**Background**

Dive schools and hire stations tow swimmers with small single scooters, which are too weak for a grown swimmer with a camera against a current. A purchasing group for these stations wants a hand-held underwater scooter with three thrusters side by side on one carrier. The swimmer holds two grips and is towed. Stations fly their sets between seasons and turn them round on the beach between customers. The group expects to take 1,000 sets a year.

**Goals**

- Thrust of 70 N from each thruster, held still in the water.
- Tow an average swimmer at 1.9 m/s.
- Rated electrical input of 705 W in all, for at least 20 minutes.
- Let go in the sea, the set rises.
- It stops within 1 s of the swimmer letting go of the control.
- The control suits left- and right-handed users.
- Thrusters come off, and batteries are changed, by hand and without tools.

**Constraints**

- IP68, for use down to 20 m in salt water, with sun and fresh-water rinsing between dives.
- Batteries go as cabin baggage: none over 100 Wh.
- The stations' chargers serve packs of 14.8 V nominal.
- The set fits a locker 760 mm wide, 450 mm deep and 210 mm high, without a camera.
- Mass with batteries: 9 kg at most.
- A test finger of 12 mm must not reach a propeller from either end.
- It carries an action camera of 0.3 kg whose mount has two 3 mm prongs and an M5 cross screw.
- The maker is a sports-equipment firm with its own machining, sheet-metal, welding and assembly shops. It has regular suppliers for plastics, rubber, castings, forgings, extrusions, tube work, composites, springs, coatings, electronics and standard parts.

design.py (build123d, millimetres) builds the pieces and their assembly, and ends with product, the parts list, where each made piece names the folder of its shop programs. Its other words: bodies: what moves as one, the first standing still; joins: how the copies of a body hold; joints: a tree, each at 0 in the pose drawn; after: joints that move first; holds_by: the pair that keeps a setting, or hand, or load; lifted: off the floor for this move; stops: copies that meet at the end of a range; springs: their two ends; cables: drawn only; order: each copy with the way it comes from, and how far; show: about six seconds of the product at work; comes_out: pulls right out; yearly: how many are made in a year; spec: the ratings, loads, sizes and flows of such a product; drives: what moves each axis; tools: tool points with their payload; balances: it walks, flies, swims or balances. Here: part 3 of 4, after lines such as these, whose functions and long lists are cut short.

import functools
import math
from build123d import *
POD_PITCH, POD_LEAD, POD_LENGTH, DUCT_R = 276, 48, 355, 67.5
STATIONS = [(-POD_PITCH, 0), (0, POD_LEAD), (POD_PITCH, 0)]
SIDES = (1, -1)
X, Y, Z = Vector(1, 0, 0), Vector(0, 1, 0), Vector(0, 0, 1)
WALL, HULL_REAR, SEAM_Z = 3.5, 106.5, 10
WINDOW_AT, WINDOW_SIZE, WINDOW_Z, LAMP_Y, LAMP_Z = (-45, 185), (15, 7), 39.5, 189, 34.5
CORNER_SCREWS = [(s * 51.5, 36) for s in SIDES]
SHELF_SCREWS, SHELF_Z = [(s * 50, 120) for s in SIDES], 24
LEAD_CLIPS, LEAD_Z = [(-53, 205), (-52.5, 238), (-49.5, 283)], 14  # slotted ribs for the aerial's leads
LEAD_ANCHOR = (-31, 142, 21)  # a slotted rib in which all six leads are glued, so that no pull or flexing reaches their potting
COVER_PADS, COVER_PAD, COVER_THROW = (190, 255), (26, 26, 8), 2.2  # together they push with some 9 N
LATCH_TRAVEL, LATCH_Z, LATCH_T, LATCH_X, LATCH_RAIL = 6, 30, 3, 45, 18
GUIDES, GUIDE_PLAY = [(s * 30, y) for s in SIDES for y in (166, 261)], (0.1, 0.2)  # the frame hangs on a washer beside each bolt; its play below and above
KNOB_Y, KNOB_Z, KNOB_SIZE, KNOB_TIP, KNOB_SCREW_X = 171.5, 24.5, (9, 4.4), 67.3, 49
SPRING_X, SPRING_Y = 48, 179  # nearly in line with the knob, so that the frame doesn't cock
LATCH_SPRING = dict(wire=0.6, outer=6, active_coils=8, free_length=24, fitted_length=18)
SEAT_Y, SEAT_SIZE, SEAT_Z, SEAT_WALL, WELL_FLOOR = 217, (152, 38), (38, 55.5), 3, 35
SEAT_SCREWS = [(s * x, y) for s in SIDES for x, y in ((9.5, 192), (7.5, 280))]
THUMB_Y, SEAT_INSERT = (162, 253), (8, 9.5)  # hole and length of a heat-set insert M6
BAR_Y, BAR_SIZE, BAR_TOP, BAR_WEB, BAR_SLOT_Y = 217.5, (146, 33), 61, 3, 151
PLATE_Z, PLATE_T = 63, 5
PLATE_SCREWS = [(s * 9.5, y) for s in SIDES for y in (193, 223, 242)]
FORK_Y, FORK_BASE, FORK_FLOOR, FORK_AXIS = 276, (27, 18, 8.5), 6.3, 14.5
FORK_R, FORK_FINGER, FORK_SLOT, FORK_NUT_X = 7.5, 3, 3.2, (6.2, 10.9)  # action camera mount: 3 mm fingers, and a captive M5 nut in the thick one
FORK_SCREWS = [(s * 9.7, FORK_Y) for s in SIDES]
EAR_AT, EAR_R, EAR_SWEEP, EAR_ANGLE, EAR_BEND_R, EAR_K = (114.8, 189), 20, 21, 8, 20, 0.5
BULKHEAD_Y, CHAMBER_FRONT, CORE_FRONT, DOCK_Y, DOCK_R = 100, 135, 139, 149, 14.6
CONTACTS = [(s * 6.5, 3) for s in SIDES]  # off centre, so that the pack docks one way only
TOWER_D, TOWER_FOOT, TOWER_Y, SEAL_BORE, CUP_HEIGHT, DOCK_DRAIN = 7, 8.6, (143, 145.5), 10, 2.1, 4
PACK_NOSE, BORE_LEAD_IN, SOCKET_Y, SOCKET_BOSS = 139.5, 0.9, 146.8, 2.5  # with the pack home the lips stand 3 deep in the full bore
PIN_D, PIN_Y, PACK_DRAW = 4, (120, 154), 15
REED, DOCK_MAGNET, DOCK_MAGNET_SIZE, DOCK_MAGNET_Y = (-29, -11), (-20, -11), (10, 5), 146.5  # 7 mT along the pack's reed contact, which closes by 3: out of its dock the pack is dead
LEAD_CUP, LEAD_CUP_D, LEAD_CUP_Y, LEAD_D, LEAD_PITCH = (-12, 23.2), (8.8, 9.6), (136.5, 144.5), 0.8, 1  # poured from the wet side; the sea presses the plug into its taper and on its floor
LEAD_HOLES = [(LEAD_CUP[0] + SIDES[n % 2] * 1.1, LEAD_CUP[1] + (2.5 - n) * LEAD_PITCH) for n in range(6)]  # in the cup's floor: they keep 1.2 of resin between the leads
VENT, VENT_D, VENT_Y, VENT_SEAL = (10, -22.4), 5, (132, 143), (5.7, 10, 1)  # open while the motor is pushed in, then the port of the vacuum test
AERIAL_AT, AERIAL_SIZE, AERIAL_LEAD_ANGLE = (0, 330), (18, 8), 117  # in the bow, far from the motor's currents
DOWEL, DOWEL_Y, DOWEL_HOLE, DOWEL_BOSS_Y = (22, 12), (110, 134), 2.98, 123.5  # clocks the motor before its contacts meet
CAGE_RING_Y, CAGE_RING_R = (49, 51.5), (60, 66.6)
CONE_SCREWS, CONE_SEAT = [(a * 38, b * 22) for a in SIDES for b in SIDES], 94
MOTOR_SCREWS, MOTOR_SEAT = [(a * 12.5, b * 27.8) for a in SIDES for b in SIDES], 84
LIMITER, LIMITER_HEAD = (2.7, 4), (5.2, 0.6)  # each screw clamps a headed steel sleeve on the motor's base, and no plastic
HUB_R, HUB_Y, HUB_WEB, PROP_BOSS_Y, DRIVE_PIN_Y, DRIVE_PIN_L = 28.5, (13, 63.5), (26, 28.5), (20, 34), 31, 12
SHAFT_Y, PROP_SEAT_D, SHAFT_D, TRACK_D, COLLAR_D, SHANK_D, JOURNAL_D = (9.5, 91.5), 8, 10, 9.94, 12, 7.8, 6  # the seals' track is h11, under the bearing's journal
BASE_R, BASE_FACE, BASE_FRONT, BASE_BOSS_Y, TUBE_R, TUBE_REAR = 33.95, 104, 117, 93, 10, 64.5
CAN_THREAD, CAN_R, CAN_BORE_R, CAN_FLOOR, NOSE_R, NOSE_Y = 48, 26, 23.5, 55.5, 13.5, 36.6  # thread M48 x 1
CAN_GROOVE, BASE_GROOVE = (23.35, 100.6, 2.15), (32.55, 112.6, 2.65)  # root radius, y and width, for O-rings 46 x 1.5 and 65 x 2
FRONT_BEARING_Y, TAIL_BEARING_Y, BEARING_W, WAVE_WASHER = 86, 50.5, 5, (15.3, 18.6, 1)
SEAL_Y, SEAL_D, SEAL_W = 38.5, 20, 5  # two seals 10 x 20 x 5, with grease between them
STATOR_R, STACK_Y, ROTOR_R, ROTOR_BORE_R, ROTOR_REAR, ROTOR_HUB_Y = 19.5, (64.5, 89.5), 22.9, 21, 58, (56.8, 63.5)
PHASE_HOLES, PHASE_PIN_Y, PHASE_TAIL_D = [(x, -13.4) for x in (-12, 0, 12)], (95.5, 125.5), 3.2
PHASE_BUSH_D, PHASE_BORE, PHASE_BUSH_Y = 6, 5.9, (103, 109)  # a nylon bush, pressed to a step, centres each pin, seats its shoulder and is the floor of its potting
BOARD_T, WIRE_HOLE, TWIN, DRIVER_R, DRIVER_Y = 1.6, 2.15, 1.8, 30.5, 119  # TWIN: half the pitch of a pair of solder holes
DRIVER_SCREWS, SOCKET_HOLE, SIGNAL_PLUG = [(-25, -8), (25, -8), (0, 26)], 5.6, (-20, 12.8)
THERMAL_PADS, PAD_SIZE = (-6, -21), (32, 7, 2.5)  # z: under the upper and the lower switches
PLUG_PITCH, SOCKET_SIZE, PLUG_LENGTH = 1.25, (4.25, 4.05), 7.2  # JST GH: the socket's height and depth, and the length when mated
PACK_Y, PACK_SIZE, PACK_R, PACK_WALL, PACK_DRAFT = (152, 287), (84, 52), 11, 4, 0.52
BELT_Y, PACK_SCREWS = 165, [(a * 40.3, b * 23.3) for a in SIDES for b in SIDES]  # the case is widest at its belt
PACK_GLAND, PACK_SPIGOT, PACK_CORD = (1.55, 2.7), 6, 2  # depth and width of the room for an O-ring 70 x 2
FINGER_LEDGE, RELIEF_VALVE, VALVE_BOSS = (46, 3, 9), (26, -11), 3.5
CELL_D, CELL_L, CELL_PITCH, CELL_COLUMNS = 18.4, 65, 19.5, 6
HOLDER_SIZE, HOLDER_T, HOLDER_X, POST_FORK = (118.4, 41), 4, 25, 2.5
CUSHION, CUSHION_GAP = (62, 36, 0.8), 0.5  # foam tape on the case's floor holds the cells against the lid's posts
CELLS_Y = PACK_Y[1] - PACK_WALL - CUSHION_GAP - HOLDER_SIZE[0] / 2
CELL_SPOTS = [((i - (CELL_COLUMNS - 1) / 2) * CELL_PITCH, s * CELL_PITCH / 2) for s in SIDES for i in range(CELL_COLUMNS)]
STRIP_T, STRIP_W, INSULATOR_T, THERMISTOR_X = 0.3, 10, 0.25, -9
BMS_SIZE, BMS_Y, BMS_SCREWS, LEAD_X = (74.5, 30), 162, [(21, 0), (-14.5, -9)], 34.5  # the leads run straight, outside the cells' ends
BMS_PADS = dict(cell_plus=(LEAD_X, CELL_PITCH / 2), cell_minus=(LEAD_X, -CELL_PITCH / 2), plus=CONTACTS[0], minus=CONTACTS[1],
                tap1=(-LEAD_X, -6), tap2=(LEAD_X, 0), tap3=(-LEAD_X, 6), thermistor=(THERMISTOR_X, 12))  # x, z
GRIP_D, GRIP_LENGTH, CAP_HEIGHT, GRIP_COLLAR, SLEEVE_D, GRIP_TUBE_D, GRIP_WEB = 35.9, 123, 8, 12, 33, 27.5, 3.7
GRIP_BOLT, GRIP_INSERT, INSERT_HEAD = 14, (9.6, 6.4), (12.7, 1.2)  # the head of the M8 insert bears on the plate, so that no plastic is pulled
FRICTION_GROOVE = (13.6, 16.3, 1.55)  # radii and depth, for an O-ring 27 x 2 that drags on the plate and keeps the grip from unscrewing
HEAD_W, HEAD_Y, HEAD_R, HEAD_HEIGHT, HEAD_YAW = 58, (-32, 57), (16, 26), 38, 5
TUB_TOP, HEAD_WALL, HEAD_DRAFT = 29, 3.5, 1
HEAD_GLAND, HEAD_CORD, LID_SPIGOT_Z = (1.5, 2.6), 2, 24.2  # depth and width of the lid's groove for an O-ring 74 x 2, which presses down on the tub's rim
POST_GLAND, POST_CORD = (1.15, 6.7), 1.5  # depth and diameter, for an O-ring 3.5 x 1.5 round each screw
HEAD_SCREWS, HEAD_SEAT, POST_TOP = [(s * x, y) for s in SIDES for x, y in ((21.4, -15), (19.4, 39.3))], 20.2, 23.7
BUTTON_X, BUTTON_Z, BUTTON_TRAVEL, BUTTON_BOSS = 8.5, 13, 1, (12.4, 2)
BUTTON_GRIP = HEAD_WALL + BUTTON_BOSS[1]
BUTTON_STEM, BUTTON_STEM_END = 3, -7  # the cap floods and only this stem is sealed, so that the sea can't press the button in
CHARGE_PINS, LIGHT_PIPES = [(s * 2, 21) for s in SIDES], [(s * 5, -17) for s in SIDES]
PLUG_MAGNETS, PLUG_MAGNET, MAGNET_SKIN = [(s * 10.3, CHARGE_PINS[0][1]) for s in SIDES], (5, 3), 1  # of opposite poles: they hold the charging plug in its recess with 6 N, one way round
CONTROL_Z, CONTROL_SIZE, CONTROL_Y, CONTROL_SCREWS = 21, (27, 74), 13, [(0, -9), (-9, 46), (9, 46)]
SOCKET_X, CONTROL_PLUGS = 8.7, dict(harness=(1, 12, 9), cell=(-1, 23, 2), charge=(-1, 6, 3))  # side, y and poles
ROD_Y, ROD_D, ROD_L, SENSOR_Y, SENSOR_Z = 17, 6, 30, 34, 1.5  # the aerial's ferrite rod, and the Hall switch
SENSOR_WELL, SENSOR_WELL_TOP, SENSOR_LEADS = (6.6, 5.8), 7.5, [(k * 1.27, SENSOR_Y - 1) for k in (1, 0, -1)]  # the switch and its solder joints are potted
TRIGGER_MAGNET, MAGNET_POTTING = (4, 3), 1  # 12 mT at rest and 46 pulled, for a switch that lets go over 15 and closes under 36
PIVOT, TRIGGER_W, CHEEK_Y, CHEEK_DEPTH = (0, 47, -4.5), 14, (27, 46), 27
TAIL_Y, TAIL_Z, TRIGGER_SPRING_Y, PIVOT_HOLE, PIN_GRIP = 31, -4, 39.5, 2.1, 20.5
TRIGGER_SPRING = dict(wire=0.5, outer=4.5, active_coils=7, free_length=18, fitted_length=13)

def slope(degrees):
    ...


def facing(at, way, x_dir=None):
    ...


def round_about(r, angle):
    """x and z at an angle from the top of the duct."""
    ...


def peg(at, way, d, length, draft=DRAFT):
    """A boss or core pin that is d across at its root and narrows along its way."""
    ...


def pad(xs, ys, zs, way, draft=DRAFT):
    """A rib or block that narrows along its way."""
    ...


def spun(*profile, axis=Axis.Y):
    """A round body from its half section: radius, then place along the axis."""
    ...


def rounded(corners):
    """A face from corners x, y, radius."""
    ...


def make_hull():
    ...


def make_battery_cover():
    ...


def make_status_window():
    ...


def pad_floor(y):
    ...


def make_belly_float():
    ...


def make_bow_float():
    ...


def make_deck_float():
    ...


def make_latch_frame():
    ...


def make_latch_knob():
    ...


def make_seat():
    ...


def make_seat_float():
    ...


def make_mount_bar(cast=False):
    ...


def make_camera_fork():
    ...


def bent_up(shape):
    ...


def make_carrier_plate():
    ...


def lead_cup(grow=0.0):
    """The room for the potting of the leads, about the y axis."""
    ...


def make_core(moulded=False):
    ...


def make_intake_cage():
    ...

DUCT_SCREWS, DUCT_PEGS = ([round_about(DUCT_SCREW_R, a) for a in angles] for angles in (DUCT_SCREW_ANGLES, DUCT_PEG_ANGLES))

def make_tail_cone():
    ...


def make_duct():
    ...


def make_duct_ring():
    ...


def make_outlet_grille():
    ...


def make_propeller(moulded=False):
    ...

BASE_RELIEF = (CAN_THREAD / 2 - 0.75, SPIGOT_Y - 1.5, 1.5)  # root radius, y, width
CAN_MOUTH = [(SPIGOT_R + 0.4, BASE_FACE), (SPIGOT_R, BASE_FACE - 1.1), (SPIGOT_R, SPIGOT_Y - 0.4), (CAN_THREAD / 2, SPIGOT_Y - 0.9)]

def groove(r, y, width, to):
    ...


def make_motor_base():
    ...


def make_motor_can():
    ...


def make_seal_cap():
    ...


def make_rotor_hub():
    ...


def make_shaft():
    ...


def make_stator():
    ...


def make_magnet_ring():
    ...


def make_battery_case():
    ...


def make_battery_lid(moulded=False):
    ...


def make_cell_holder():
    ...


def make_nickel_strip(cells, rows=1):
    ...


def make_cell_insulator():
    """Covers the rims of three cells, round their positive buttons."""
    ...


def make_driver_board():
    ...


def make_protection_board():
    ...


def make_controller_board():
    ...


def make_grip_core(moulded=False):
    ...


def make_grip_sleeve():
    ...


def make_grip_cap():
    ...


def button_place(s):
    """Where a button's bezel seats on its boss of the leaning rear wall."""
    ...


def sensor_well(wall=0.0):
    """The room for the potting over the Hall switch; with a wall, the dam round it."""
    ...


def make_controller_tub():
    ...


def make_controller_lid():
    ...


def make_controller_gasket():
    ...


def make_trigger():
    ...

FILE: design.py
# ---------------------------------------------------------------- Springs and bought parts
def make_sleeve(bore, outside, length):
    """A washer, ring, insert or spring, standing on z = 0; with no bore, a pin or disc."""
    with BuildPart() as sleeve:
        with BuildSketch():
            Circle(outside / 2)
            if bore:
                Circle(bore / 2, mode=Mode.SUBTRACT)
        extrude(amount=length)
    return sleeve.part


def make_bearing_ring(bore, outside):
    a, b, c = bore / 2, outside / 2, 0.3
    return make_round((a + c, 0), (b - c, 0), (b, c), (b, BEARING_W - c), (b - c, BEARING_W), (a + c, BEARING_W), (a, BEARING_W - c), (a, c))


def make_latch_spring():
    s = LATCH_SPRING
    return make_sleeve(s["outer"] - 2 * s["wire"], s["outer"], s["fitted_length"])


def make_trigger_spring():
    s = TRIGGER_SPRING
    return make_sleeve(s["outer"] - 2 * s["wire"], s["outer"], s["fitted_length"])


def make_round(*profile):
    return spun(*profile, axis=Axis.Z)


def make_pan_screw(d, length, head, height, point=0.0):
    with BuildPart() as screw:
        add(make_round((0, -length), (d * 0.1 if point else d / 2 - 0.3, -length), (d / 2, -length + (point or 0.3)), (d / 2, 0), (head / 2, 0), (head / 2, height * 0.55), (head * 0.32, height), (0, height)))
        with BuildSketch(Plane.XY.offset(height)):
            Rectangle(head * 0.5, head * 0.12)
            Rectangle(head * 0.12, head * 0.5)
        extrude(amount=-height * 0.55, mode=Mode.SUBTRACT)
    return screw.part


def make_tapping_screw(d, length):
    return make_pan_screw(d, length, round(1.9 * d, 1), round(0.83 * d, 1), 0.8 * d)


def make_socket_screw(profile, key, top):
    with BuildPart() as screw:
        add(make_round(*profile))
        with BuildSketch(Plane.XY.offset(top)):
            RegularPolygon(key / 2, 6, major_radius=False)
        extrude(amount=-1.3, mode=Mode.SUBTRACT)
    return screw.part


def make_grip_bolt():
    with BuildPart() as bolt:
        with BuildSketch():
            RegularPolygon(6.5, 6, major_radius=False)
        extrude(amount=5.3)
        add(make_round((0, -GRIP_BOLT), (3.4, -GRIP_BOLT), (4, 0.6 - GRIP_BOLT), (4, 0), (0, 0)))
    return bolt.part


def make_lock_nut():
    with BuildPart() as nut:
        with BuildSketch():
            RegularPolygon(5, 6, major_radius=False)
        extrude(amount=5.2)
        add(make_round((0, 5.2), (4.7, 5.2), (4.7, 6.3), (4, 7), (0, 7)))
        add(peg((0, 0, 0), Z, 6, 7, 0), mode=Mode.SUBTRACT)
    return nut.part


def make_thumb_screw():
    with BuildPart() as screw:
        add(make_round((0, -14), (2.5, -14), (3, -13.5), (3, 0), (7.5, 0), (7.5, 1.2), (4.6, 1.2), (4.6, 2.9), (4.1, 3.4), (0, 3.4)))
        add(Pos(0, 0, 2.05) * Solid.make_torus(6.4, 0.9, major_angle=180).rotate(Axis.Z, 180))  # the folded D-ring
        add(peg((-7.3, 0, 2.05), X, 1.9, 14.6, 0))
        add(pad((-0.7, 0.7), (-6, 6), (2.4, 4), Z, 0), mode=Mode.SUBTRACT)
    return screw.part


def make_e_clip(groove_d, outside, thickness):
    r = groove_d / 2
    with BuildPart() as clip:
        with BuildSketch():
            Circle(outside / 2)
            Circle(r, mode=Mode.SUBTRACT)
            Polygon((0, 0.82 * r), (0.8 * r, 0.82 * r), (3 * r, 1.5 * r), (3 * r, -1.5 * r), (0.8 * r, -0.82 * r), (0, -0.82 * r), align=None, mode=Mode.SUBTRACT)
        extrude(amount=thickness)
    return clip.part


def make_trigger_pin():
    g = PIN_GRIP
    return make_round((0, -0.8), (1.75, -0.8), (1.75, 0), (1, 0), (1, g), (0.75, g), (0.75, g + 0.45), (1, g + 0.45), (1, g + 1.2), (0.7, g + 1.5), (0, g + 1.5))


def make_o_ring(bore, cord):
    with BuildPart() as ring:
        Torus((bore + cord) / 2, cord / 2)
    return ring.part


def make_laid_ring(corners, cord):
    """An O-ring that is laid round a spigot, with its middle along corners x, y, radius."""
    path = rounded(corners).outer_wire()
    with BuildPart() as ring:
        with BuildSketch(Plane(path @ 0, z_dir=path % 0)):
            Circle(cord / 2)
        sweep(path=path)
    return ring.part


def make_pack_o_ring():
    inset = PACK_WALL + 0.1 - PACK_GLAND[0] / 2
    w, h = (v / 2 - inset for v in PACK_SIZE)
    return make_laid_ring([(a * w, b * h, PACK_R - inset) for a, b in ((1, 1), (-1, 1), (-1, -1), (1, -1))], PACK_CORD)


def make_lip_seal():
    r, lip = SEAL_D / 2, SHAFT_D / 2 - 0.2  # the lip presses on the shaft
    return make_round((r - 0.4, 0), (r, 0.5), (r, SEAL_W - 0.5), (r - 0.4, SEAL_W), (r - 1.3, SEAL_W), (r - 1.5, 1.5), (6.8, 1.5), (6.5, 2.2), (7.3, 3), (7.1, 4.4), (6.2, 4.7), (lip, 3.6), (5.9, 1.2), (5.9, 0))


def make_wave_washer():
    (bore, outside, height), sheet = WAVE_WASHER, 0.25
    turns = [math.radians(10 * k) for k in range(36)]
    rims = [Edge.make_spline([(d / 2 * math.cos(a), d / 2 * math.sin(a), (height - sheet) / 2 * (1 + math.cos(3 * a))) for a in turns], periodic=True) for d in (bore, outside)]
    with BuildPart() as washer:
        extrude(Face.make_surface_from_curves(*rims), amount=sheet, dir=Z)
    return washer.part


def make_contact_pin():
    (tail, tip), r, seat = PIN_Y, PIN_D / 2, TOWER_Y[1]
    return spun((0, tail), (r - 1, tail), (r, tail + 1.2), (r, seat), (SEAL_BORE / 2 - 0.2, seat), (SEAL_BORE / 2 - 0.2, seat + 0.8), (r, seat + 0.8), (r, tip - 1.4), (r - 1.1, tip), (0, tip))


def make_dock_seal():
    """A U-cup, with its lips at z = 0 and its heel on the pin's flange."""
    inner, outer = TOWER_D / 2, SEAL_BORE / 2
    return make_round((inner - 0.1, 0.15), (inner + 0.4, 0), (inner + 0.55, 1.1), (outer - 0.65, 1.1), (outer - 0.2, 0), (outer + 0.25, 0.2), (outer - 0.15, 1.3),
                      (outer - 0.15, CUP_HEIGHT), (inner + 0.05, CUP_HEIGHT), (inner + 0.05, 1.2))


def make_limiter():
    (bore, outside), (head, thickness), length = LIMITER, LIMITER_HEAD, BASE_FACE - MOTOR_SEAT
    return make_round((bore / 2, 0), (head / 2, 0), (head / 2, thickness), (outside / 2, thickness), (outside / 2, length - 0.3), (outside / 2 - 0.15, length), (bore / 2, length))


def make_contact_socket():
    r, floor, tail = PIN_D / 2, PIN_Y[1] + 1, BMS_Y + 0.8
    return spun((r + 0.9, SOCKET_Y), (3.6, SOCKET_Y), (3.6, SOCKET_Y + 0.8), (2.75, SOCKET_Y + 0.8), (2.75, floor + 3), (1.5, floor + 4), (1.5, BMS_Y - BOARD_T),
                (1, BMS_Y - BOARD_T), (1, tail), (0, tail), (0, floor), (r, floor), (r, SOCKET_Y + 1))


def make_phase_pin():
    (tail, tip), r, neck, shoulder = PHASE_PIN_Y, PIN_D / 2, PHASE_TAIL_D / 2, PHASE_BUSH_Y[1]
    return spun((0, tail), (neck - 0.3, tail), (neck, tail + 0.5), (neck, shoulder), (r, shoulder), (r, tip - 1.2), (r - 1, tip), (0, tip))


def make_board_socket():
    r, rim = PIN_D / 2, SOCKET_HOLE / 2 - 0.03
    return make_round((r + 0.5, -2.1), (rim, -2.1), (rim, 0), (3.3, 0), (3.3, 0.6), (rim, 0.6), (rim, 6), (r + 0.5, 6), (r, 5.3), (r, -1.4))


def plug_outline(poles):
    """The nose of a plug, with the rib that keys it."""
    with BuildSketch() as outline:
        Rectangle((poles + 1) * PLUG_PITCH, 2.4)
        with Locations((PLUG_PITCH / 2, 1.2)):
            Rectangle(0.8, 0.8)
    return outline.sketch


def make_socket(poles):
    with BuildPart() as socket:
        Box((poles + 1) * PLUG_PITCH + 2, *SOCKET_SIZE, align=(Align.CENTER, Align.CENTER, Align.MIN))
        extrude(Pos(0, 0, 1) * plug_outline(poles), amount=SOCKET_SIZE[1], mode=Mode.SUBTRACT)
    return socket.part


def make_plug(poles):
    with BuildPart() as plug:
        extrude(Pos(0, 0, 1) * plug_outline(poles), amount=SOCKET_SIZE[1] - 1)
        with Locations((0, 0, SOCKET_SIZE[1])):
            Box((poles + 1) * PLUG_PITCH, 3.6, PLUG_LENGTH - SOCKET_SIZE[1], align=(Align.CENTER, Align.CENTER, Align.MIN))
    return plug.part


def make_relief_valve():
    with BuildPart() as valve:
        with BuildSketch():
            RegularPolygon(6, 6, major_radius=False)
        extrude(amount=3.5)
        add([make_round((0, -6), (3.5, -6), (4, -5.5), (4, 0), (0, 0)), make_round((0, 3.5), (5.5, 3.5), (5.5, 5), (4.5, 5.6), (0, 5.6))])
    return valve.part


def make_camera_nut():
    with BuildPart() as nut:
        with BuildSketch():
            RegularPolygon(4, 6, major_radius=False)
            Circle(2.5, mode=Mode.SUBTRACT)
        extrude(amount=FORK_NUT_X[1] - FORK_NUT_X[0])
    return nut.part


def make_grip_insert():
    (hole, length), (head, thickness) = GRIP_INSERT, INSERT_HEAD
    return make_round((4, 0), (head / 2, 0), (head / 2, thickness), (hole / 2, thickness), (hole / 2 - 0.04, length), (4, length))


def make_seat_insert():
    hole, length = SEAT_INSERT
    return make_round((3, 0), (hole / 2, 0), (hole / 2 - 0.05, -length), (3, -length))


def make_phase_potting():
    return groove(PIN_D / 2 + 0.02, PHASE_BUSH_Y[1], BASE_FRONT - PHASE_BUSH_Y[1], PHASE_BORE / 2 - 0.02)


def make_cell():
    r, top = CELL_D / 2, CELL_L
    return make_round((0, 0), (r - 0.4, 0), (r, 0.5), (r, top - 4.5), (r - 0.6, top - 3.8), (r, top - 3.1), (r, top - 0.8), (r - 0.5, top - 0.3), (6.5, top - 0.3), (6.5, top - 1.3), (4.5, top - 1.3), (4, top), (0, top))


def make_block(length, width, height):
    with BuildPart() as block:
        with BuildSketch():
            RectangleRounded(length, width, 1)
        extrude(amount=height)
    return block.part


def make_lamp():
    return make_round((0, -5), (1.5, -5), (2.2, -4), (2.2, 1), (1.5, 1), (1.5, 3.7), (1.1, 4.7), (0, 5.2))


def make_potting():
    with BuildPart() as potting:
        add(lead_cup(-0.02))
        add([peg((x - LEAD_CUP[0], CHAMBER_FRONT, z - LEAD_CUP[1]), Y, LEAD_D + 0.04, DOCK_Y - CHAMBER_FRONT, 0) for x, z in LEAD_HOLES], mode=Mode.SUBTRACT)
    return potting.part


def make_sensor_potting():
    with BuildPart() as potting:
        add([sensor_well(-0.02), pad((-2.25, 2.25), (SENSOR_Y - 1.75, SENSOR_Y + 1.75), (SENSOR_Z + 1.6, HEAD_WALL), -Z, 3)])
        add([peg((x, y, SENSOR_Z), Z, LEAD_D + 0.04, SENSOR_WELL_TOP, 0) for x, y in SENSOR_LEADS], mode=Mode.SUBTRACT)
    return potting.part


def make_button_body():
    r = BUTTON_STEM / 2 + 0.05
    return make_round((0, -12), (4, -12), (4, 0), (5.2, 0), (5.2, 1.2), (4.6, 1.8), (3.5, 1.8), (3.5, -2), (r, -2), (r, BUTTON_STEM_END), (0, BUTTON_STEM_END))


def make_button_plunger():
    r, tip, cap = BUTTON_STEM / 2, BUTTON_STEM_END + BUTTON_TRAVEL, BUTTON_TRAVEL - 2
    return make_round((0, tip), (r, tip), (r, cap), (3.45, cap), (3.45, 2.6), (2.6, 3.2), (0, 3.4))


def make_button_nut():
    with BuildPart() as nut:
        with BuildSketch(Plane.XY.offset(-BUTTON_GRIP)):
            RegularPolygon(5, 6, major_radius=False, rotation=30)
            Circle(4, mode=Mode.SUBTRACT)
        extrude(amount=-2)
    return nut.part


# ---------------------------------------------------------------- Places
PODS = [Pos(x, y, DUCT_R) for x, y in STATIONS]
PLATE_PLACE = Pos(0, 0, DUCT_R + PLATE_Z)


def ear_place(side):
    """The middle of an ear's top face, with y toward the bow."""
    origin, nose, up = (bent_up(Vertex(Vector(*EAR_AT, PLATE_T) + v)).center() for v in (Vector(), Y.rotate(Axis.Z, HEAD_YAW), Z))
    origin, nose, up = (Vector(side * p.X, p.Y, p.Z) for p in (origin, nose, up))
    return PLATE_PLACE * facing(origin, up - origin, (nose - origin).cross(up - origin))


LEFT, RIGHT = ear_place(-1), ear_place(1)


def each_pod(piece, *places):
    return [pod * place * piece for pod in PODS for place in places or [Location()]]


def on_shaft(y, way=Y):
    return facing((0, y, 0), way, X)


def axial(spots, y, way):
    return [facing((x, y, z), way, X) for x, z in spots]


def beside_shaft(spots):
    return [Pos(x, 0, z) for x, z in spots]


def upright(spots, z, way=Z):
    return [facing((x, y, z), way, X) for x, y in spots]


def cell_place(y, z):
    """Each three cells in a row face one way, and the next three the other."""
    s = 1 if (y < 0) == (z > 0) else -1
    return facing((-s * CELL_L / 2, CELLS_Y + y, z), s * X, Y)


def strip_place(side, y, z):
    return facing((side * CELL_L / 2, CELLS_Y + y * CELL_PITCH, z * CELL_PITCH), side * X, Y)


def insulator_place(y, z):
    return cell_place(y * CELL_PITCH, z * CELL_PITCH) * Pos(0, 0, CELL_L - 0.3)


def plug_place(name):
    """A socket at the edge of the controller's board, with its mouth outward."""
    side, y, _ = CONTROL_PLUGS[name]
    return facing((side * SOCKET_X, y, CONTROL_Z + BOARD_T + SOCKET_SIZE[0] / 2), side * X, side * Y)


SIGNAL_PLACE = facing((SIGNAL_PLUG[0], DRIVER_Y + BOARD_T, SIGNAL_PLUG[1]), Y, Z)

if __name__ == "__main__":
    short, medium, small = make_tapping_screw(2.9, 9.5), make_tapping_screw(2.9, 13), make_tapping_screw(2.2, 6.5)
    assembly = Compound(children=[
        PLATE_PLACE * make_carrier_plate(),  # Carrier plate-1
        *each_pod(make_mount_bar()),  # Mount bar
        *each_pod(make_socket_screw([(0, -10), (1.2, -10), (1.5, -9.7), (1.5, -1.86), (3.36, 0), (0, 0)], 2, 0), *upright(PLATE_SCREWS, PLATE_Z + PLATE_T - 0.04)),  # Plate screw
        *each_pod(make_camera_fork(), Pos(0, FORK_Y, BAR_TOP)),  # Camera fork
        *each_pod(make_camera_nut(), facing((FORK_NUT_X[0], FORK_Y, BAR_TOP + FORK_AXIS), X, Y)),  # Camera nut
        *each_pod(short, *upright(FORK_SCREWS, BAR_TOP - BAR_WEB, -Z)),  # Fork screw
        *each_pod(make_thumb_screw(), *[Pos(0, y, BAR_TOP) for y in THUMB_Y]),  # Thumb screw
        *each_pod(make_seat()),  # Seat
        *each_pod(make_seat_float()),  # Seat float
        *each_pod(make_seat_insert(), *[Pos(0, y, SEAT_Z[1]) for y in THUMB_Y]),  # Seat insert
        *each_pod(medium, *upright(SEAT_SCREWS, WELL_FLOOR, -Z)),  # Seat screw
        *each_pod(make_hull()),  # Hull
        *each_pod(make_bow_float()),  # Bow float
        *each_pod(make_deck_float()),  # Deck float
        *each_pod(make_battery_cover()),  # Battery cover
        *each_pod(make_belly_float()),  # Belly float
        *each_pod(make_block(*COVER_PAD), *[Pos(0, y, pad_floor(y)) for y in COVER_PADS]),  # Cover pad
        *each_pod(make_status_window(), Pos(*WINDOW_AT, WINDOW_Z)),  # Status window
        *each_pod(make_lamp(), Pos(WINDOW_AT[0], LAMP_Y, LAMP_Z - 1)),  # Status lamp
        *each_pod(make_latch_frame()),  # Latch frame
        *each_pod(make_latch_knob(), Pos(0, KNOB_Y, KNOB_Z)),  # Latch knob
        *each_pod(make_tapping_screw(2.2, 9.5), *upright([(KNOB_SCREW_X, KNOB_Y)], KNOB_Z - KNOB_SIZE[1] / 2, -Z)),  # Knob screw
        *each_pod(make_latch_spring(), facing((SPRING_X, SPRING_Y, LATCH_Z + LATCH_T / 2), Y)),  # Latch spring
        *each_pod(make_sleeve(3.2, 9, 0.8), *upright(GUIDES, LATCH_Z - GUIDE_PLAY[0], -Z)),  # Latch washer
        *each_pod(short, *upright(GUIDES, LATCH_Z - GUIDE_PLAY[0] - 0.8, -Z)),  # Latch screw
        *each_pod(make_core()),  # Core
        *each_pod(medium, *axial(CORNER_SCREWS, BULKHEAD_Y, -Y), *upright(SHELF_SCREWS, SHELF_Z - WALL, -Z)),  # Core screw
        *each_pod(make_contact_pin(), *beside_shaft(CONTACTS)),  # Contact pin
        *each_pod(make_potting(), *beside_shaft([LEAD_CUP])),  # Potting
        *each_pod(make_sleeve(*VENT_SEAL), *axial([VENT], VENT_Y[1], Y)),  # Vent seal
        *each_pod(make_pan_screw(VENT_D, 12, 9.5, 3.7), *axial([VENT], VENT_Y[1] + VENT_SEAL[2], Y)),  # Vent screw
        *each_pod(make_sleeve(0, *DOCK_MAGNET_SIZE), *axial([DOCK_MAGNET], DOCK_MAGNET_Y, -Y)),  # Dock magnet
        *each_pod(make_sleeve(0, *AERIAL_SIZE), Pos(*AERIAL_AT, SEAM_Z + 0.5)),  # Pod aerial
        *each_pod(make_driver_board(), facing((0, DRIVER_Y, 0), Y, -X)),  # Driver board
        *each_pod(make_board_socket(), *axial([*PHASE_HOLES, *CONTACTS], DRIVER_Y + BOARD_T, Y)),  # Board socket
        *each_pod(make_socket(6), SIGNAL_PLACE),  # Signal socket
        *each_pod(make_plug(6), SIGNAL_PLACE),  # Signal plug
        *each_pod(make_block(*PAD_SIZE), *axial([(0, z) for z in THERMAL_PADS], (BASE_FRONT + DRIVER_Y - PAD_SIZE[2]) / 2, Y)),  # Thermal pad
        *each_pod(make_sleeve(3.2, 6, DRIVER_Y - BASE_FRONT), *axial(DRIVER_SCREWS, BASE_FRONT, Y)),  # Driver spacer
        *each_pod(make_pan_screw(3, 8, 5.6, 2.4), *axial(DRIVER_SCREWS, DRIVER_Y + BOARD_T, Y)),  # Driver screw
        *each_pod(make_motor_base()),  # Motor base
        *each_pod(make_o_ring(65, 2), on_shaft(BASE_GROOVE[1] + BASE_GROOVE[2] / 2)),  # Base O ring
        *each_pod(make_o_ring(46, 1.5), on_shaft(CAN_GROOVE[1] + CAN_GROOVE[2] / 2)),  # Can O ring
        *each_pod(make_sleeve(0, 3, DOWEL_Y[1] - DOWEL_Y[0]), *axial([DOWEL], DOWEL_Y[0], Y)),  # Motor dowel
        *each_pod(make_sleeve(PHASE_TAIL_D, PHASE_BUSH_D, PHASE_BUSH_Y[1] - PHASE_BUSH_Y[0]), *axial(PHASE_HOLES, PHASE_BUSH_Y[0], Y)),  # Phase bush
        *each_pod(make_phase_pin(), *beside_shaft(PHASE_HOLES)),  # Phase pin
        *each_pod(make_phase_potting(), *beside_shaft(PHASE_HOLES)),  # Phase potting
        *each_pod(make_stator()),  # Stator
        *each_pod(make_magnet_ring()),  # Magnet ring
        *each_pod(make_rotor_hub()),  # Rotor hub
        *each_pod(make_shaft()),  # Shaft
        *each_pod(make_bearing_ring(6, 8.2), on_shaft(FRONT_BEARING_Y)),  # Thrust bearing inner
        *each_pod(make_bearing_ring(8.3, 13), on_shaft(FRONT_BEARING_Y)),  # Thrust bearing outer
        *each_pod(make_bearing_ring(10, 12.9), on_shaft(TAIL_BEARING_Y)),  # Shaft bearing inner
        *each_pod(make_bearing_ring(13, 19), on_shaft(TAIL_BEARING_Y)),  # Shaft bearing outer
        *each_pod(make_wave_washer(), on_shaft(TAIL_BEARING_Y - WAVE_WASHER[2])),  # Wave washer
        *each_pod(make_motor_can()),  # Motor can
        *each_pod(make_lip_seal(), *[on_shaft(SEAL_Y + k * SEAL_W, -Y) for k in (2, 1)]),  # Lip seal
        *each_pod(make_seal_cap()),  # Seal cap
        *each_pod(make_sleeve(0, 3, DRIVE_PIN_L), facing((-DRIVE_PIN_L / 2, DRIVE_PIN_Y, 0), X)),  # Drive pin
        *each_pod(make_propeller()),  # Propeller
        *each_pod(make_sleeve(6.4, 12, 1.6), on_shaft(PROP_BOSS_Y[0], -Y)),  # Propeller washer
        *each_pod(make_lock_nut(), on_shaft(PROP_BOSS_Y[0] - 1.6, -Y)),  # Propeller nut
        *each_pod(make_intake_cage()),  # Intake cage
        *each_pod(make_tail_cone()),  # Tail cone
        *each_pod(medium, *axial(CONE_SCREWS, CONE_SEAT, -Y)),  # Cone screw
        *each_pod(make_limiter(), *axial(MOTOR_SCREWS, MOTOR_SEAT, Y)),  # Compression limiter
        *each_pod(make_socket_screw([(0, -25), (0.95, -25), (1.25, -24.7), (1.25, 0), (2.25, 0), (2.25, 2.5), (0, 2.5)], 2, 2.5), *axial(MOTOR_SCREWS, MOTOR_SEAT, -Y)),  # Motor screw
        *each_pod(make_duct_ring()),  # Duct ring
        *each_pod(make_duct()),  # Duct
        *each_pod(make_outlet_grille()),  # Outlet grille
        *each_pod(make_tapping_screw(2.2, 13), *axial(DUCT_SCREWS, CAGE_RING_Y[1], Y)),  # Duct screw
        *each_pod(make_battery_case()),  # Battery case
        *each_pod(make_block(*CUSHION), on_shaft(PACK_Y[1] - PACK_WALL, -Y)),  # Pack cushion
        *each_pod(make_battery_lid()),  # Battery lid

        *each_pod(make_pack_o_ring(), on_shaft(PACK_Y[0] + PACK_GLAND[1] / 2)),  # Pack O ring
        *each_pod(medium, *axial(PACK_SCREWS, DOCK_Y, -Y)),  # Pack screw
        *each_pod(make_relief_valve(), *axial([RELIEF_VALVE], DOCK_Y, -Y)),  # Relief valve
        *each_pod(make_dock_seal(), *axial(CONTACTS, TOWER_Y[1] - CUP_HEIGHT, Y)),  # Dock lip seal
        *each_pod(make_contact_socket(), *beside_shaft(CONTACTS)),  # Contact socket
        *each_pod(make_cell_holder(), *[facing((x, CELLS_Y, 0), X, Y) for x in (HOLDER_X, -HOLDER_T / 2, -HOLDER_X - HOLDER_T)]),  # Cell holder
        *each_pod(make_cell(), *[cell_place(*spot) for spot in CELL_SPOTS]),  # Cell
        *each_pod(make_cell_insulator(), *[insulator_place(a * 1.5, b / 2) for a in SIDES for b in SIDES]),  # Cell insulator
        *each_pod(make_nickel_strip(6), *[strip_place(-1, 0, s / 2) for s in SIDES]),  # Series strip
        *each_pod(make_nickel_strip(3), *[strip_place(1, -1.5, s / 2) for s in SIDES]),  # Pole strip
        *each_pod(make_nickel_strip(3, 2), strip_place(1, 1.5, 0)),  # Bridge strip
        *each_pod(make_protection_board(), facing((0, BMS_Y, 0), -Y, X)),  # Protection board
        *each_pod(small, *axial(BMS_SCREWS, BMS_Y, Y)),  # Protection board screw
        *each_pod(make_block(8, 4, 1.5), facing((THERMISTOR_X, CELLS_Y + CELL_SPOTS[0][0], (CELL_PITCH + CELL_D) / 2), Z, X)),  # Thermistor
        *[ear * grip for grip in [make_grip_core()] for ear in (LEFT, RIGHT)],  # Grip core
        *[ear * sleeve for sleeve in [make_grip_sleeve()] for ear in (LEFT, RIGHT)],  # Grip sleeve
        *[ear * facing((0, 0, -PLATE_T - GRIP_WEB), -Z, X) * make_grip_bolt() for ear in (LEFT, RIGHT)],  # Grip bolt
        *[ear * make_grip_insert() for ear in (LEFT, RIGHT)],  # Grip insert
        *[ear * Pos(0, 0, -PLATE_T - FRICTION_GROOVE[2] / 2) * make_o_ring(27, 2) for ear in (LEFT, RIGHT)],  # Grip O ring
        LEFT * make_grip_cap(),  # Grip cap-1
        RIGHT * make_controller_tub(),  # Controller tub-1
        RIGHT * Pos(0, 0, TUB_TOP + HEAD_GLAND[0] / 2) * make_controller_gasket(),  # Controller gasket-1
        RIGHT * make_controller_lid(),  # Controller lid-1
        *[RIGHT * place * make_o_ring(3.5, POST_CORD) for place in upright(HEAD_SCREWS, POST_TOP - POST_GLAND[0] / 2)],  # Post O ring
        *[RIGHT * place * medium for place in upright(HEAD_SCREWS, HEAD_SEAT, -Z)],  # Controller screw
        RIGHT * Pos(0, 0, CONTROL_Z) * make_controller_board(),  # Controller board-1
        *[RIGHT * place * small for place in upright(CONTROL_SCREWS, CONTROL_Z + BOARD_T)],  # Controller board screw
        RIGHT * plug_place("harness") * make_socket(CONTROL_PLUGS["harness"][2]),  # Harness socket-1
        RIGHT * plug_place("harness") * make_plug(CONTROL_PLUGS["harness"][2]),  # Harness plug-1
        RIGHT * plug_place("cell") * make_socket(CONTROL_PLUGS["cell"][2]),  # Supply socket-1
        RIGHT * plug_place("cell") * make_plug(CONTROL_PLUGS["cell"][2]),  # Supply plug-1
        RIGHT * plug_place("charge") * make_socket(CONTROL_PLUGS["charge"][2]),  # Lid socket-1
        RIGHT * plug_place("charge") * make_plug(CONTROL_PLUGS["charge"][2]),  # Lid plug-1
        RIGHT * Pos(0, 11, CONTROL_Z - 5) * make_block(20, 32, 5),  # Controller cell-1
        RIGHT * facing((-ROD_L / 2, ROD_Y, HEAD_WALL + ROD_D / 2), X) * make_sleeve(0, ROD_D, ROD_L),  # Controller aerial-1
        RIGHT * Pos(0, SENSOR_Y, SENSOR_Z) * make_block(4, 3, 1.6),  # Trigger sensor-1
        RIGHT * make_sensor_potting(),  # Sensor potting-1
        *[RIGHT * place * make_round((0, -6), (1, -6), (1, 0), (1.5, 0), (1.5, 0.6), (0, 0.6)) for place in upright(CHARGE_PINS, HEAD_HEIGHT - 1)],  # Charging pin
        *[RIGHT * place * make_sleeve(0, *PLUG_MAGNET) for place in upright(PLUG_MAGNETS, HEAD_HEIGHT - MAGNET_SKIN, -Z)],  # Charging magnet
        *[RIGHT * place * make_sleeve(0, 2.5, 12) for place in upright(LIGHT_PIPES, HEAD_HEIGHT, -Z)],  # Light pipe
        *[RIGHT * button_place(s) * make_button_body() for s in SIDES],  # Button body
        *[RIGHT * button_place(s) * make_button_plunger() for s in SIDES],  # Button plunger
        *[RIGHT * button_place(s) * make_button_nut() for s in SIDES],  # Button nut
        RIGHT * make_trigger(),  # Trigger-1
        RIGHT * facing((-PIN_GRIP / 2, *PIVOT[1:]), X) * make_trigger_pin(),  # Trigger pin-1
        RIGHT * facing((PIN_GRIP / 2, *PIVOT[1:]), X, Z) * make_e_clip(1.5, 4, 0.4),  # Trigger clip-1
        RIGHT * facing((0, TRIGGER_SPRING_Y, 0), -Z) * make_trigger_spring(),  # Trigger spring-1
        RIGHT * facing((0, SENSOR_Y, TAIL_Z - MAGNET_POTTING), -Z) * make_sleeve(0, *TRIGGER_MAGNET),  # Trigger magnet-1
        RIGHT * facing((0, SENSOR_Y, TAIL_Z), -Z) * make_sleeve(0, TRIGGER_MAGNET[0] + 0.08, MAGNET_POTTING),  # Magnet potting-1
    ])


# ---------------------------------------------------------------- The product
WHITE, GREY, ORANGE, SLATE = "#d9dde0 plastic", "#9a9ea3 plastic", "#d9573f plastic", "#62686d plastic"
NAMES, BUTTONS, POLES = ("left", "centre", "right"), ("speed", "power"), (("plus", "red"), ("minus", "black"))
COVER_DROP = 70
LEAD_COLOURS = ("red", "black", "yellow", "green", "blue", "white", "orange", "grey", "brown")
MOTOR = "frameless brushless outrunner motor 4025, 12 slots, 14 poles of N35SH, 190 Kv, 14.8 V 300 W"
BUTTON = f"panel push button 8 mm for diving housings, momentary, with sealing washer, flooded cap on a sealed stem of {BUTTON_STEM}, 5 N, IP68 and working to 30 m, 0.5 A"


def made(name, material, finish, **more):
    return {name: {"folder": name.lower().replace(" ", "_"), "material": material, "finish": finish, **more}}


def bought(name, what, material="stainless steel 316", finish="stainless steel", **more):
    return {name: {"bought": what, "material": material, "finish": finish, **more}}


def connector(name, poles, entry):
    what = f"JST GH connector, {poles} poles, {entry} entry, keyed and latching, 1 A"
    return {**bought(f"{name} socket", what, "PA6", "white plastic", grams=round(0.04 * (poles + 2), 2)), **bought(f"{name} plug", what, "PA6", "white plastic", grams=round(0.03 * (poles + 1), 2))}


def thread(male, d, pitch, start, end):
    return {"male": male, "d": d, "pitch": pitch, "from": list(start), "to": list(end)}


def at(place, *point):
    return [round(v, 3) for v in (place * Pos(*point)).position]


def way(place, direction):
    return [round(v, 5) for v in (place * Pos(direction)).position - place.position]


def of(pod, name, count=1):
    """The copies of a piece in one pod."""
    return [f"{name}-{pod * count + k + 1}" for k in range(count)]


def slider(pod):
    return of(pod, "Latch frame") + of(pod, "Latch knob") + of(pod, "Knob screw")


def cable(d, colour, place, *points):
    """A wire through points, each with its direction."""
    return {"d": d, "finish": f"{colour} {'plastic' if d == LEAD_D else 'rubber'}", "through": [["frame", at(place, *p), way(place, Vector(v).normalized())] for p, v in points]}


def twin(d, place, *points):
    """The two leads of a part, through points, each with its direction and half the step from one lead to the other."""
    return [cable(d, colour, place, *[(Vector(p) + half * s, v) for p, v, half in points]) for s, colour in zip(SIDES, ("red", "black"))]


def pod_joins(k):
    """The strips are spot-welded to the cells."""
    pairs = [("Seat insert", 2, "Seat", "press"),  # knurled, and sunk in hot
             ("Lip seal", 2, "Motor can", "press"),  # its rubber rim is sold 0.2 over size
             ("Plate screw", 6, "Mount bar", "glue"), ("Driver screw", 3, "Motor base", "glue"),  # medium threadlocker, which keeps the sea out of the threads and which a key undoes
             ("Thrust bearing inner", 1, "Shaft", "press"), ("Shaft bearing inner", 1, "Shaft", "press"), ("Rotor hub", 1, "Shaft", "press"),
             ("Seal cap", 1, "Motor can", "press"), ("Motor dowel", 1, "Motor base", "press"), ("Camera nut", 1, "Camera fork", "glue"), ("Pod aerial", 1, "Bow float", "press"),
             ("Stator", 1, "Motor base", "glue"), ("Magnet ring", 1, "Rotor hub", "glue"), ("Phase bush", 3, "Motor base", "press"), ("Phase potting", 3, "Motor base", "glue"),
             ("Board socket", 5, "Driver board", "solder"), ("Signal socket", 1, "Driver board", "solder"),
             ("Status window", 1, "Hull", "glue"), ("Status lamp", 1, "Hull", "glue"), ("Bow float", 1, "Hull", "glue"), ("Belly float", 1, "Battery cover", "glue"), ("Cover pad", 2, "Belly float", "glue"),
             ("Deck float", 1, "Hull", "glue"), ("Seat float", 1, "Seat", "glue"),
             ("Contact pin", 2, "Core", "glue"), ("Potting", 1, "Core", "glue"), ("Dock magnet", 1, "Core", "glue"),
             ("Contact socket", 2, "Battery lid", "glue"), ("Contact socket", 2, "Protection board", "solder"), ("Pack cushion", 1, "Battery case", "glue"), ("Thermal pad", 2, "Motor base", "glue")]
    joins = [[copy, *of(k, host), how] for name, count, host, how in pairs for copy in of(k, name, count)]
    joins += [[pin, potting, "glue"] for pin, potting in zip(of(k, "Phase pin", 3), of(k, "Phase potting", 3))]
    cells = of(k, "Cell", 12)
    joins += [[cell, holder, "glue"] for cell in cells for holder in of(k, "Cell holder", 3)]
    joins += [[insulator, cell, "glue"] for insulator, first in zip(of(k, "Cell insulator", 4), (3, 9, 0, 6)) for cell in cells[first:first + 3]]
    strips = zip([*of(k, "Series strip", 2), *of(k, "Pole strip", 2), *of(k, "Bridge strip")], (cells[:6], cells[6:], cells[:3], cells[6:9], cells[3:6] + cells[9:]))
    return joins + [[strip, cell, "weld"] for strip, group in strips for cell in group] + [[*of(k, "Thermistor"), cells[0], "glue"]]


def pod_steps(k):
    """One pod, built on the bench."""
    def put(name, count, direction, travel, only=slice(None)):
        return {"put": of(k, name, count)[only], "from": list(direction), "travel": travel}

    def group(name, direction, travel):
        return {"put": [f"@{name} {k + 1}"], "from": list(direction), "travel": travel}

    def bearing(kind, direction, travel):
        return {"put": [copy for ring in ("outer", "inner") for copy in of(k, f"{kind} bearing {ring}")], "from": list(direction), "travel": travel}

    def first(name):
        return {"put": of(k, name)}

    def poured(name, count):
        return {"put": of(k, name, count), "in_place": "poured"}

    rotor = [first("Shaft"), put("Rotor hub", 1, Y, 40), bearing("Thrust", Y, 10), bearing("Shaft", -Y, 50), put("Magnet ring", 1, Y, 40)]
    can = [first("Motor can"), put("Wave washer", 1, Y, 60)]
    driver = [first("Driver board"), put("Board socket", 5, Y, 10), put("Signal socket", 1, Y, 10)]
    motor = [first("Motor base"), put("Motor dowel", 1, Y, 10), put("Phase bush", 3, Y, 20), put("Phase pin", 3, Y, 25), poured("Phase potting", 3), put("Stator", 1, -Y, 35),
             put("Can O ring", 1, -Y, 45), group("rotor", -Y, 35), group("can", -Y, 100), put("Lip seal", 2, -Y, 45, slice(1)), put("Lip seal", 2, -Y, 45, slice(1, 2)), put("Seal cap", 1, -Y, 40), put("Drive pin", 1, X, 20),
             put("Thermal pad", 2, Y, 20), put("Driver spacer", 3, Y, 20), group("driver", Y, 20), put("Driver screw", 3, Y, 25), put("Base O ring", 1, Y, 25), put("Signal plug", 1, Y, 10)]
    core = [first("Core"), put("Dock lip seal", 2, Y, 10), put("Contact pin", 2, Y, 35), put("Dock magnet", 1, -Y, 50), poured("Potting", 1), group("motor", -Y, 40),
            put("Vent seal", 1, Y, 10), put("Vent screw", 1, Y, 20)]
    seat = [first("Seat"), put("Seat insert", 2, Z, 15), put("Seat float", 1, -Z, 20)]
    duct = [first("Duct"), put("Outlet grille", 1, Y, 55), put("Duct ring", 1, Y, 45)]
    cells = [{"put": of(k, "Cell holder", 3)[:1]}, put("Cell", 12, -X, 70), put("Cell holder", 3, -X, 45, slice(1, 2)), put("Cell holder", 3, -X, 15, slice(2, 3)),
             put("Cell insulator", 4, X, 10, slice(1, 3)), put("Cell insulator", 4, -X, 10, slice(0, 4, 3)), put("Series strip", 2, -X, 10), put("Pole strip", 2, X, 10),
             put("Bridge strip", 1, X, 10), put("Thermistor", 1, Z, 10)]
    lid = [first("Battery lid"), put("Contact socket", 2, -Y, 30), put("Relief valve", 1, -Y, 15), put("Pack O ring", 1, Y, 15), put("Protection board", 1, Y, 10), put("Protection board screw", 2, Y, 10)]
    wired = [{"put": [f"@cells {k + 1}"]}, group("battery lid", -Y, 20)]
    pack = [first("Battery case"), put("Pack cushion", 1, -Y, 140), group("wired cells", -Y, 140), put("Pack screw", 4, -Y, 25)]
    cover = [first("Battery cover"), put("Belly float", 1, Z, 95), put("Cover pad", 2, Z, 70)]
    pod = [first("Hull"), put("Status window", 1, Z, 10), put("Bow float", 1, -Z, 35), group("seat", Z, 15), put("Seat screw", 4, -Z, 45), put("Deck float", 1, -Z, 35), put("Latch frame", 1, -Z, 45),
           put("Latch washer", 4, -Z, 40), put("Latch screw", 4, -Z, 45), put("Latch knob", 1, X, 25), put("Knob screw", 1, -Z, 30), put("Latch spring", 1, -Z, 40), group("core", -Y, 50),
           put("Core screw", 4, -Y, 20, slice(2)), put("Core screw", 4, -Z, 60, slice(2, 4)), put("Status lamp", 1, -Z, 45), put("Pod aerial", 1, -Z, 15),
           put("Intake cage", 1, -Y, 100), put("Tail cone", 1, -Y, 100), put("Cone screw", 4, -Y, 60), put("Compression limiter", 4, -Y, 60),
           put("Motor screw", 4, -Y, 60), put("Propeller", 1, -Y, 60), put("Propeller washer", 1, -Y, 20), put("Propeller nut", 1, -Y, 20), group("duct", -Y, 50), put("Duct screw", 4, Y, 20),
           {"put": [f"@battery {k + 1}"], "path": [[0, PACK_DRAW, 0], [0, 0, -70]]}, {**group("cover", -Z, COVER_DROP), "aside": {copy: [0, LATCH_TRAVEL, 0] for copy in slider(k)}}]
    groups = {"rotor": rotor, "can": can, "driver": driver, "motor": motor, "core": core, "seat": seat, "duct": duct, "cells": cells, "battery lid": lid, "wired cells": wired, "battery": pack,
              "cover": cover, "pod": pod}
    return [{"group": f"{name} {k + 1}", "steps": steps} for name, steps in groups.items()]


def hand_steps():
    def put(copies, place, direction, travel):
        return {"put": copies, "from": way(place, direction), "travel": travel}

    def many(name, count):
        return of(0, name, count)

    aft = Vector(0, -1, -slope(HEAD_DRAFT)).normalized()
    tub = [{"put": ["Controller tub-1"]}, put(["Grip insert-2"], RIGHT, -Z, 15), *[put([f"Button body-{n}", f"Button plunger-{n}"], RIGHT, aft, 20) for n in (1, 2)],
           {"put": many("Button nut", 2), "path": [way(RIGHT, -aft * 10), way(RIGHT, Z * 30)]}, put(["Trigger sensor-1"], RIGHT, Z, 35), {"put": ["Sensor potting-1"], "in_place": "poured"},
           put(["Controller aerial-1"], RIGHT, Z, 35), put(["@controller board"], RIGHT, Z, 20), put(many("Controller board screw", 3), RIGHT, Z, 20), put(many("Post O ring", 4), RIGHT, Z, 15),
           put(["Harness plug-1"], RIGHT, X, 4), put(["Lid plug-1"], RIGHT, -X, 4), put(["@controller lid"], RIGHT, Z, 20),
           put(many("Controller screw", 4), RIGHT, -Z, 45), put(["Trigger spring-1"], RIGHT, -Z, 35), put(["@trigger"], RIGHT, -Z, 35), put(["Trigger pin-1"], RIGHT, -X, 25),
           put(["Trigger clip-1"], RIGHT, -Z, 30)]
    groups = {"controller board": [{"put": ["Controller board-1"]}, put([f"{name} socket-1" for name in ("Harness", "Supply", "Lid")], RIGHT, Z, 10), put(["Controller cell-1"], RIGHT, -Z, 10),
                                   put(["Supply plug-1"], RIGHT, -X, 10)],
              "controller lid": [{"put": ["Controller lid-1"]}, put(many("Charging pin", 2), RIGHT, Z, 15), put(many("Light pipe", 2), RIGHT, Z, 20),
                                 put(many("Charging magnet", 2), RIGHT, -Z, 15), put(["Controller gasket-1"], RIGHT, -Z, 10)],
              "trigger": [{"put": ["Trigger-1"]}, put(["Trigger magnet-1"], RIGHT, Z, 10), {"put": ["Magnet potting-1"], "in_place": "poured"}], "controller": tub,
              "cap": [{"put": ["Grip cap-1"]}, put(["Grip insert-1"], LEFT, -Z, 15)]}
    for n, ear in ((1, LEFT), (2, RIGHT)):
        groups[f"grip {n}"] = [{"put": [f"Grip core-{n}"]}, put([f"Grip bolt-{n}"], ear, -Z, 125), put([f"Grip sleeve-{n}"], ear, -Z, 105), put([f"Grip O ring-{n}"], ear, Z, 20)]
    for k in range(3):
        groups[f"mount {k + 1}"] = [{"put": of(k, "Mount bar")}, put(of(k, "Camera fork"), PODS[k], Z, 10), put(of(k, "Camera nut"), PODS[k], X, 15), put(of(k, "Fork screw", 2), PODS[k], -Z, 15)]
    steps = [{"put": ["Carrier plate-1"]}, *[put([f"@mount {k + 1}"], PODS[k], -Z, 35) for k in range(3)], put(many("Plate screw", 18), PODS[0], Z, 15),
             put(["@cap"], LEFT, Z, 10), put(["@grip 1"], LEFT, -Z, 15), put(["@controller"], RIGHT, Z, 40), put(["@grip 2"], RIGHT, -Z, 15)]
    for k in range(3):
        steps += [put([f"@pod {k + 1}"], PODS[k], -Z, 20), put(of(k, "Thumb screw", 2), PODS[k], Z, 25)]
    return [{"group": name, "steps": inner} for name, inner in groups.items()] + steps


def pack_cables(pod):
    def tap(name):
        return (BMS_PADS[name][0], BMS_Y, BMS_PADS[name][1]), Y

    side, rear, row, x = CELL_L / 2 + STRIP_T, CELLS_Y + CELL_SPOTS[0][0], CELL_PITCH / 2, THERMISTOR_X
    wires = [cable(2.6, colour, pod, tap(f"cell_{name}"), ((side + 1.4, rear, s * row), Y)) for s, (name, colour) in zip(SIDES, POLES)]
    wires += [cable(1, "white", pod, tap(name), ((-side - 0.6, rear, s * row), Y)) for s, name in zip(SIDES, ("tap3", "tap1"))]
    wires.append(cable(1, "white", pod, tap("tap2"), ((side + 1.5, rear, 0), Y), ((side + 0.6, CELLS_Y + row, 0), Y)))
    over = row + CELL_D / 2 + 0.75
    return wires + twin(0.6, pod, (*tap("thermistor"), X * TWIN), ((x, BMS_Y + 1.9, 14), Z, X * TWIN), ((x, BMS_Y + 2.4, 17), (0, 0.3, 1), X * 1.5), ((x, BMS_Y + 5.5, over), Y, X), ((x, rear - 2, over), Y, X))


def phase_cables(pod):
    """The stator is held 15 back while its leads are soldered to the pins' tails and sleeved, and turned as it is pushed home, which winds them into the channel."""
    def along(r, angle, y, rise):
        (x, z), (dx, dz) = round_about(r, angle), round_about(1, angle + 90)
        return (x, y, z), (dx, rise, dz)

    wires, end_turns, joint = [], STACK_Y[1] + 2.5, PHASE_PIN_Y[0] + 2.3
    for (x, z), coil, colour in zip(PHASE_HOLES, (150, 90, 60), ("yellow", "blue", "white")):
        r = math.hypot(x, z)
        angle = math.degrees(math.atan2(x, z) % math.tau - PHASE_TAIL_D / 2 / r)
        wires.append(cable(2.6, colour, pod, along(min(r, 17), coil, end_turns, 0.6), along(r, (coil + angle) / 2, joint - 1.4, 0.28), along(r, angle, joint, 0)))
    return wires


def pod_cables(pod):
    wires, (plug_x, plug_z), (anchor_x, anchor_y, anchor_z), bend = [], SIGNAL_PLUG, LEAD_ANCHOR, 2.6
    inner, outer, lane = CHAMBER_FRONT - bend, LEAD_CUP_Y[1] + bend, LEAD_CLIPS[0][0]
    slot = Y.rotate(Axis.Z, AERIAL_LEAD_ANGLE)
    for n, ((hole_x, high), colour) in enumerate(zip(LEAD_HOLES, LEAD_COLOURS)):
        step = (n - 2.5) * LEAD_PITCH
        low, z = plug_z + step, LEAD_Z + (5 - n) * LEAD_PITCH
        # The loop in the chamber lets the plug be put in while the motor is still outside.
        run = [((plug_x, DRIVER_Y + BOARD_T + PLUG_LENGTH, plug_z + (n - 2.5) * PLUG_PITCH), Y), ((plug_x + 4, inner, low), X), ((10, inner, low), X),
               ((10 + (high - low) / 2, inner, (high + low) / 2), Z), ((10, inner, high), -X), ((hole_x + bend, inner, high), -X), ((hole_x, CHAMBER_FRONT, high), Y),
               ((hole_x, LEAD_CUP_Y[1], high), Y), ((hole_x - bend, outer, high), -X), *[((anchor_x + s * 1.5, anchor_y, anchor_z - step), -X) for s in SIDES],
               ((lane + 5, anchor_y, z), -X), ((lane, anchor_y + 5, z), Y)]
        if n < 2:
            run += [((lane, LAMP_Y - 15, z), Y), ((WINDOW_AT[0] + (0.5 - n) * LEAD_PITCH, LAMP_Y, LAMP_Z - 6), Z)]
        else:
            run += [((x, y, z), Y) for x, y in LEAD_CLIPS] + [(Vector(*AERIAL_AT, z - 1) + slot * reach, -slot) for reach in (44, AERIAL_SIZE[0] / 2)]
        wires.append(cable(LEAD_D, colour, pod, *run))
    return wires


def controller_cables():
    def plug(name, pole, turn):
        """A lead leaves its plug outward, and turns up or down."""
        side, y, poles = CONTROL_PLUGS[name]
        x, y, z = SOCKET_X + PLUG_LENGTH, y + (pole - (poles - 1) / 2) * PLUG_PITCH, CONTROL_Z + BOARD_T + SOCKET_SIZE[0] / 2
        return [((side * x, y, z), side * X), ((side * (x + 2.6), y, z + turn * 2.6), turn * Z)], y

    wires, lug, rod_z = [], HEAD_Y[0] - BUTTON_BOSS[1] + 12.3, HEAD_WALL + ROD_D / 2
    for pole, colour in enumerate(LEAD_COLOURS):
        run, y = plug("harness", pole, -1)
        s = SIDES[pole % 2]
        if pole < 2:  # speed button
            run += [((16.5, -2, BUTTON_Z + 3 + s), (-0.4, -1, -0.2)), ((BUTTON_X, lug, BUTTON_Z + 1.5 * s), -Y)]
        elif pole < 4:  # power button
            run += [((18.5, y, 14), -Z), ((15, -4, 8 + s), (-0.6, -1, 0)), ((0, -14.5, 10 + s), -X), ((-BUTTON_X, lug, BUTTON_Z + 1.5 * s), -Y)]
        elif pole < 6:  # aerial
            run += [((18.5, y, 12), -Z), ((ROD_L / 2, ROD_Y - 1.2 * s, rod_z), -X)]
        else:  # trigger sensor
            leg, bend = SENSOR_LEADS[pole - 6], 3 + (pole - 6) * 1.27
            run += [((18.5, y + 4, 16), (0, 1, -0.8)), ((13, leg[1] - 2, SENSOR_WELL_TOP + bend), (-1, 0.6, 0)), ((leg[0] + bend, leg[1], SENSOR_WELL_TOP + bend), -X),
                    ((*leg, SENSOR_WELL_TOP), -Z), ((*leg, SENSOR_Z + 1.6), -Z)]
        wires.append(cable(LEAD_D, colour, RIGHT, *run))
    for pole, (s, (x, pin_y), (_, colour)) in enumerate(zip(SIDES, CHARGE_PINS, POLES)):
        run, y = plug("cell", pole, -1)
        wires.append(cable(LEAD_D, colour, RIGHT, *run, ((-15.5, y, CONTROL_Z - 2.5), X), ((-10, y, CONTROL_Z - 2.5), X)))
        run, y = plug("charge", 2 * pole, 1)  # looped, so that the lid can be laid aside
        z, far = TUB_TOP + 0.8, 17.5 + s
        run += [((-15.9, y, z), X), ((11, y, z), X), ((far, (y + pin_y + s) / 2, z - 0.6), Y), ((11, pin_y + s, z - 1.8), -X), ((x + 3, pin_y + s / 2, z - 1.8), -X), ((x, pin_y, HEAD_HEIGHT - 7), Z)]
        wires.append(cable(LEAD_D, colour, RIGHT, *run))
    return wires


product = {
    "name": "Triple-pod underwater scooter",
    "yearly": 1000,
    "pieces": {
        **made("Carrier plate", "aluminium 6061-T6", "aluminium"),
        **made("Mount bar", "aluminium A380", "#93989d paint"),
        **made("Camera fork", "PA6-GF30", "black plastic"),
        **made("Seat", "PC-ABS", ORANGE),
        **made("Hull", "PC-ABS", WHITE),
        **made("Battery cover", "PC-ABS", WHITE),
        **made("Bow float", "foam", "#e4e2d8 plastic"),
        **made("Deck float", "foam", "#e4e2d8 plastic"),
        **made("Seat float", "foam", "#e4e2d8 plastic"),
        **made("Belly float", "foam", "#e4e2d8 plastic"),
        **made("Status window", "PC", "clear"),
        **made("Latch frame", "acetal (POM)", GREY),
        **made("Latch knob", "acetal (POM)", ORANGE),
        **made("Latch spring", "stainless steel 304", "stainless steel"),
        **made("Core", "PBT-GF30", "#b8bcc0 plastic", threads=[thread(False, VENT_D, 0.8, *[(VENT[0], y, VENT[1]) for y in VENT_Y])]),
        **made("Driver board", "FR4", "green"),
        **made("Motor base", "aluminium 6061-T6", "aluminium", threads=[thread(True, CAN_THREAD, 1, Y * BASE_BOSS_Y, Y * BASE_RELIEF[1])]),
        **made("Motor can", "aluminium 6061-T6", "aluminium", threads=[thread(False, CAN_THREAD, 1, Y * (BASE_BOSS_Y - 0.5), Y * CAN_MOUTH[-1][1])]),
        **made("Rotor hub", "aluminium 6061-T6", "aluminium"),
        **made("Seal cap", "aluminium 6061-T6", "aluminium"),
        **made("Shaft", "stainless steel 316", "stainless steel"),
        **made("Propeller", "PA6-GF30", ORANGE),
        **made("Intake cage", "PA6-GF30", GREY),
        **made("Tail cone", "PC-ABS", ORANGE),
        **made("Duct ring", "PC-ABS", ORANGE),
        **made("Duct", "PC-ABS", WHITE),
        **made("Outlet grille", "PA6-GF30", GREY),
        **made("Battery case", "PBT-GF30 V0", SLATE),
        **made("Battery lid", "PBT-GF30 V0", SLATE, threads=[thread(False, 8, 1, *[(RELIEF_VALVE[0], y, RELIEF_VALVE[1]) for y in (DOCK_Y, PACK_Y[0] + VALVE_BOSS)])]),
        **made("Cell holder", "PC-ABS V0", "black plastic"),
        **made("Protection board", "FR4", "green"),
        **made("Grip core", "PA6-GF30", SLATE),
        **made("Grip sleeve", "rubber EPDM", "black rubber"),
        **made("Grip cap", "PC-ABS", SLATE),
        **made("Controller tub", "PC-ABS", SLATE),
        **made("Controller lid", "PC-ABS", SLATE),
        **made("Controller board", "FR4", "green"),
        **made("Trigger", "PC-ABS", ORANGE),
        **made("Trigger spring", "stainless steel 304", "stainless steel"),
        **bought("Plate screw", "ISO10642 M3x10"),
        **bought("Fork screw", "TAPPING 2.9x9.5"),
        **bought("Latch screw", "TAPPING 2.9x9.5"),
        **bought("Knob screw", "TAPPING 2.2x9.5"),
        **bought("Controller screw", "TAPPING 2.9x13"),
        **bought("Pack screw", "TAPPING 2.9x13"),
        **bought("Seat screw", "TAPPING 2.9x13"),
        **bought("Core screw", "TAPPING 2.9x13"),
        **bought("Cone screw", "TAPPING 2.9x13"),
